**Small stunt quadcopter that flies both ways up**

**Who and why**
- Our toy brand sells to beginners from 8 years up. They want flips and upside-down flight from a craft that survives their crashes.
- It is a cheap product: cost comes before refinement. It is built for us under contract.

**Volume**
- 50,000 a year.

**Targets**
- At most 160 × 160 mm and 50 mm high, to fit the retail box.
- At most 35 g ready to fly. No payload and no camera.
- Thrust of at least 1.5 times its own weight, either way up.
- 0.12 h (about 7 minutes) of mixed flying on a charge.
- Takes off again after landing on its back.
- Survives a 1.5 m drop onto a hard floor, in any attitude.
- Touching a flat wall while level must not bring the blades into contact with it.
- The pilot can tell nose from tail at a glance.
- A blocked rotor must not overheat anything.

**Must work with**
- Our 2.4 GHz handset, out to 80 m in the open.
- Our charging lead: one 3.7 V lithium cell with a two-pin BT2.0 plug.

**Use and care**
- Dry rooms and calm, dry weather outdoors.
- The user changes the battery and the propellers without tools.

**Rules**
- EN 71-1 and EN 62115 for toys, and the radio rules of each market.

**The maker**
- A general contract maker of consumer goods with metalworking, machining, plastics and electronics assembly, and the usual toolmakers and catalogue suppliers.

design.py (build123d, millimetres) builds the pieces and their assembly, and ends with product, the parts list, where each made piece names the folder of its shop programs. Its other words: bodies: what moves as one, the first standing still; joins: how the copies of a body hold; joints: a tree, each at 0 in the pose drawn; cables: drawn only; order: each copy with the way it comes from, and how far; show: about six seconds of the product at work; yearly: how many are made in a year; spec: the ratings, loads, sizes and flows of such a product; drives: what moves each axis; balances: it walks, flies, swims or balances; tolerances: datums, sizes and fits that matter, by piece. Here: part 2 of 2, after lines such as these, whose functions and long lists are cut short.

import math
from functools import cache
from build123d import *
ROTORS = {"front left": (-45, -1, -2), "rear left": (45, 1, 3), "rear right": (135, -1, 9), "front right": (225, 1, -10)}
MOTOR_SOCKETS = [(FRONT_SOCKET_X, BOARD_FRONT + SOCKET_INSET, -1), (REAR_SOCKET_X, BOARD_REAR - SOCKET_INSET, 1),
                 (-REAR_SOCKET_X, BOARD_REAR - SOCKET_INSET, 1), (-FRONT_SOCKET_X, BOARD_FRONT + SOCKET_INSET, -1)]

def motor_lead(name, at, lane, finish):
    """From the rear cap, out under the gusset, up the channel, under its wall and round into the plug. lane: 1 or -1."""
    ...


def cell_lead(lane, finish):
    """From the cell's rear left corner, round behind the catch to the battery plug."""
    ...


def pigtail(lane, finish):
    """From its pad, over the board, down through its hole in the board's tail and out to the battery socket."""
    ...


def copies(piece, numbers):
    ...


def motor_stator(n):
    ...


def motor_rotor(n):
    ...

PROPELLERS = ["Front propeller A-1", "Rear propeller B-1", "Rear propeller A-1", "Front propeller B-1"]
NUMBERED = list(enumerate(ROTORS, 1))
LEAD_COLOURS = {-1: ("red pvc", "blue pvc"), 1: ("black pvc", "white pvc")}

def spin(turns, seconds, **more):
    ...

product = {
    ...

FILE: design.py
    # VBAT: the cell, 3.7 V and 7.5 A, through the 9 A battery plug and its pigtail to pads J5. It gives 1.4 A in hover, 3.7 A at full
    # throttle (4.4 A freshly charged), and 7 A at most, when all four rotors start or reverse together.
    # The cell's own protection board cuts off on a short, on overheating and when it is flat.
    # +3V0: regulator U8 from VBAT, 60 mA, for controller U1, radio U2, motion sensor U3 and lamps D1 to D4.
    # Motors: front left by bridge U4 and socket J1, rear left U5 and J2, rear right U6 and J3, front right U7 and J4, two leads each.
    # Each bridge is a 4 A part that chops at 1.74 A by itself, at any cell voltage and in a reversal too; the motor plugs bear 2 A.
    # It also reports its current to U1, which cuts a rotor that stays blocked for 0.3 s; by then the winding is 9 K warmer.
    # Stop: the bridges sleep in reset and on lost signal, and the battery plug cuts everything. The aerial is soldered at AE1.
    # Mixing, ramps and the stops on lost signal and a blocked rotor are the work of firmware, which is left out
    "cables": [
        *[motor_lead(name, MOTOR_SOCKETS[n - 1], lane, finish) for n, name in NUMBERED for lane, finish in zip((1, -1), LEAD_COLOURS[ROTORS[name][1]])],
        *[lead(lane, finish) for lead in (cell_lead, pigtail) for lane, finish in ((1, "red silicone"), (-1, "black silicone"))],
    ],
    "order": [
        {"put": ["Frame-1"]},
        {"put": ["Battery pad-1"], "from": [0, 0, -1], "travel": 30},
        {"put": ["Lower cover-1"], "from": [0, 0, -1], "travel": 30},
        {"put": copies("Cover screw", (1, 2)), "from": [0, 0, 1], "travel": 15},
        {"group": "board", "steps": [{"put": ["Flight board-1"]},
                                     {"put": copies("Motor socket", range(1, 5)), "from": [0, 0, 1], "travel": 10},
                                     {"put": ["Aerial-1"], "from": [0, 0, 1], "travel": 10}]},
        {"put": ["@board"], "from": [0, 0, 1], "travel": 20},
        {"put": copies("Board screw", (1, 2)), "from": [0, 0, 1], "travel": 15},
        # Each motor's flat plug drops through the collar and out of a window ahead of the can, and is pressed home once the leads are laid
        *[{"put": motor_stator(n) + motor_rotor(n), "from": [0, 0, 1], "travel": 30} for n, _ in NUMBERED],
        {"put": copies("Motor plug", range(1, 5)), "from": [0, 0, 1], "travel": 10},
        {"put": ["Canopy-1"], "from": [0, 0, 1], "travel": 55},
        {"put": PROPELLERS, "from": [0, 0, 1], "travel": 45},
        {"put": ["Cell-1", "Cell tape-1"], "from": [0, 1, 0], "travel": 48},
        # The socket has come with the board, on its pigtail, and is swung into place
        {"put": ["Battery socket-1"], "from": [0, 0, -1], "travel": 10},
        {"put": ["Battery plug-1"], "from": [1, 0, 0], "travel": 10},
    ],
    "show": [{"light": True, "seconds": 0.5}, spin(1, 1), spin(7, 2, steady=True), spin(6, 0.8), spin(0, 2, steady=True)],
    "spec": {"grams": 30.4, "size": [135, 145, 41], "volts": 3.7, "watts": 6.7, "run_hours": 0.12, "rpm": 33000, "use": "toy", "drop_mm": 1500},
}
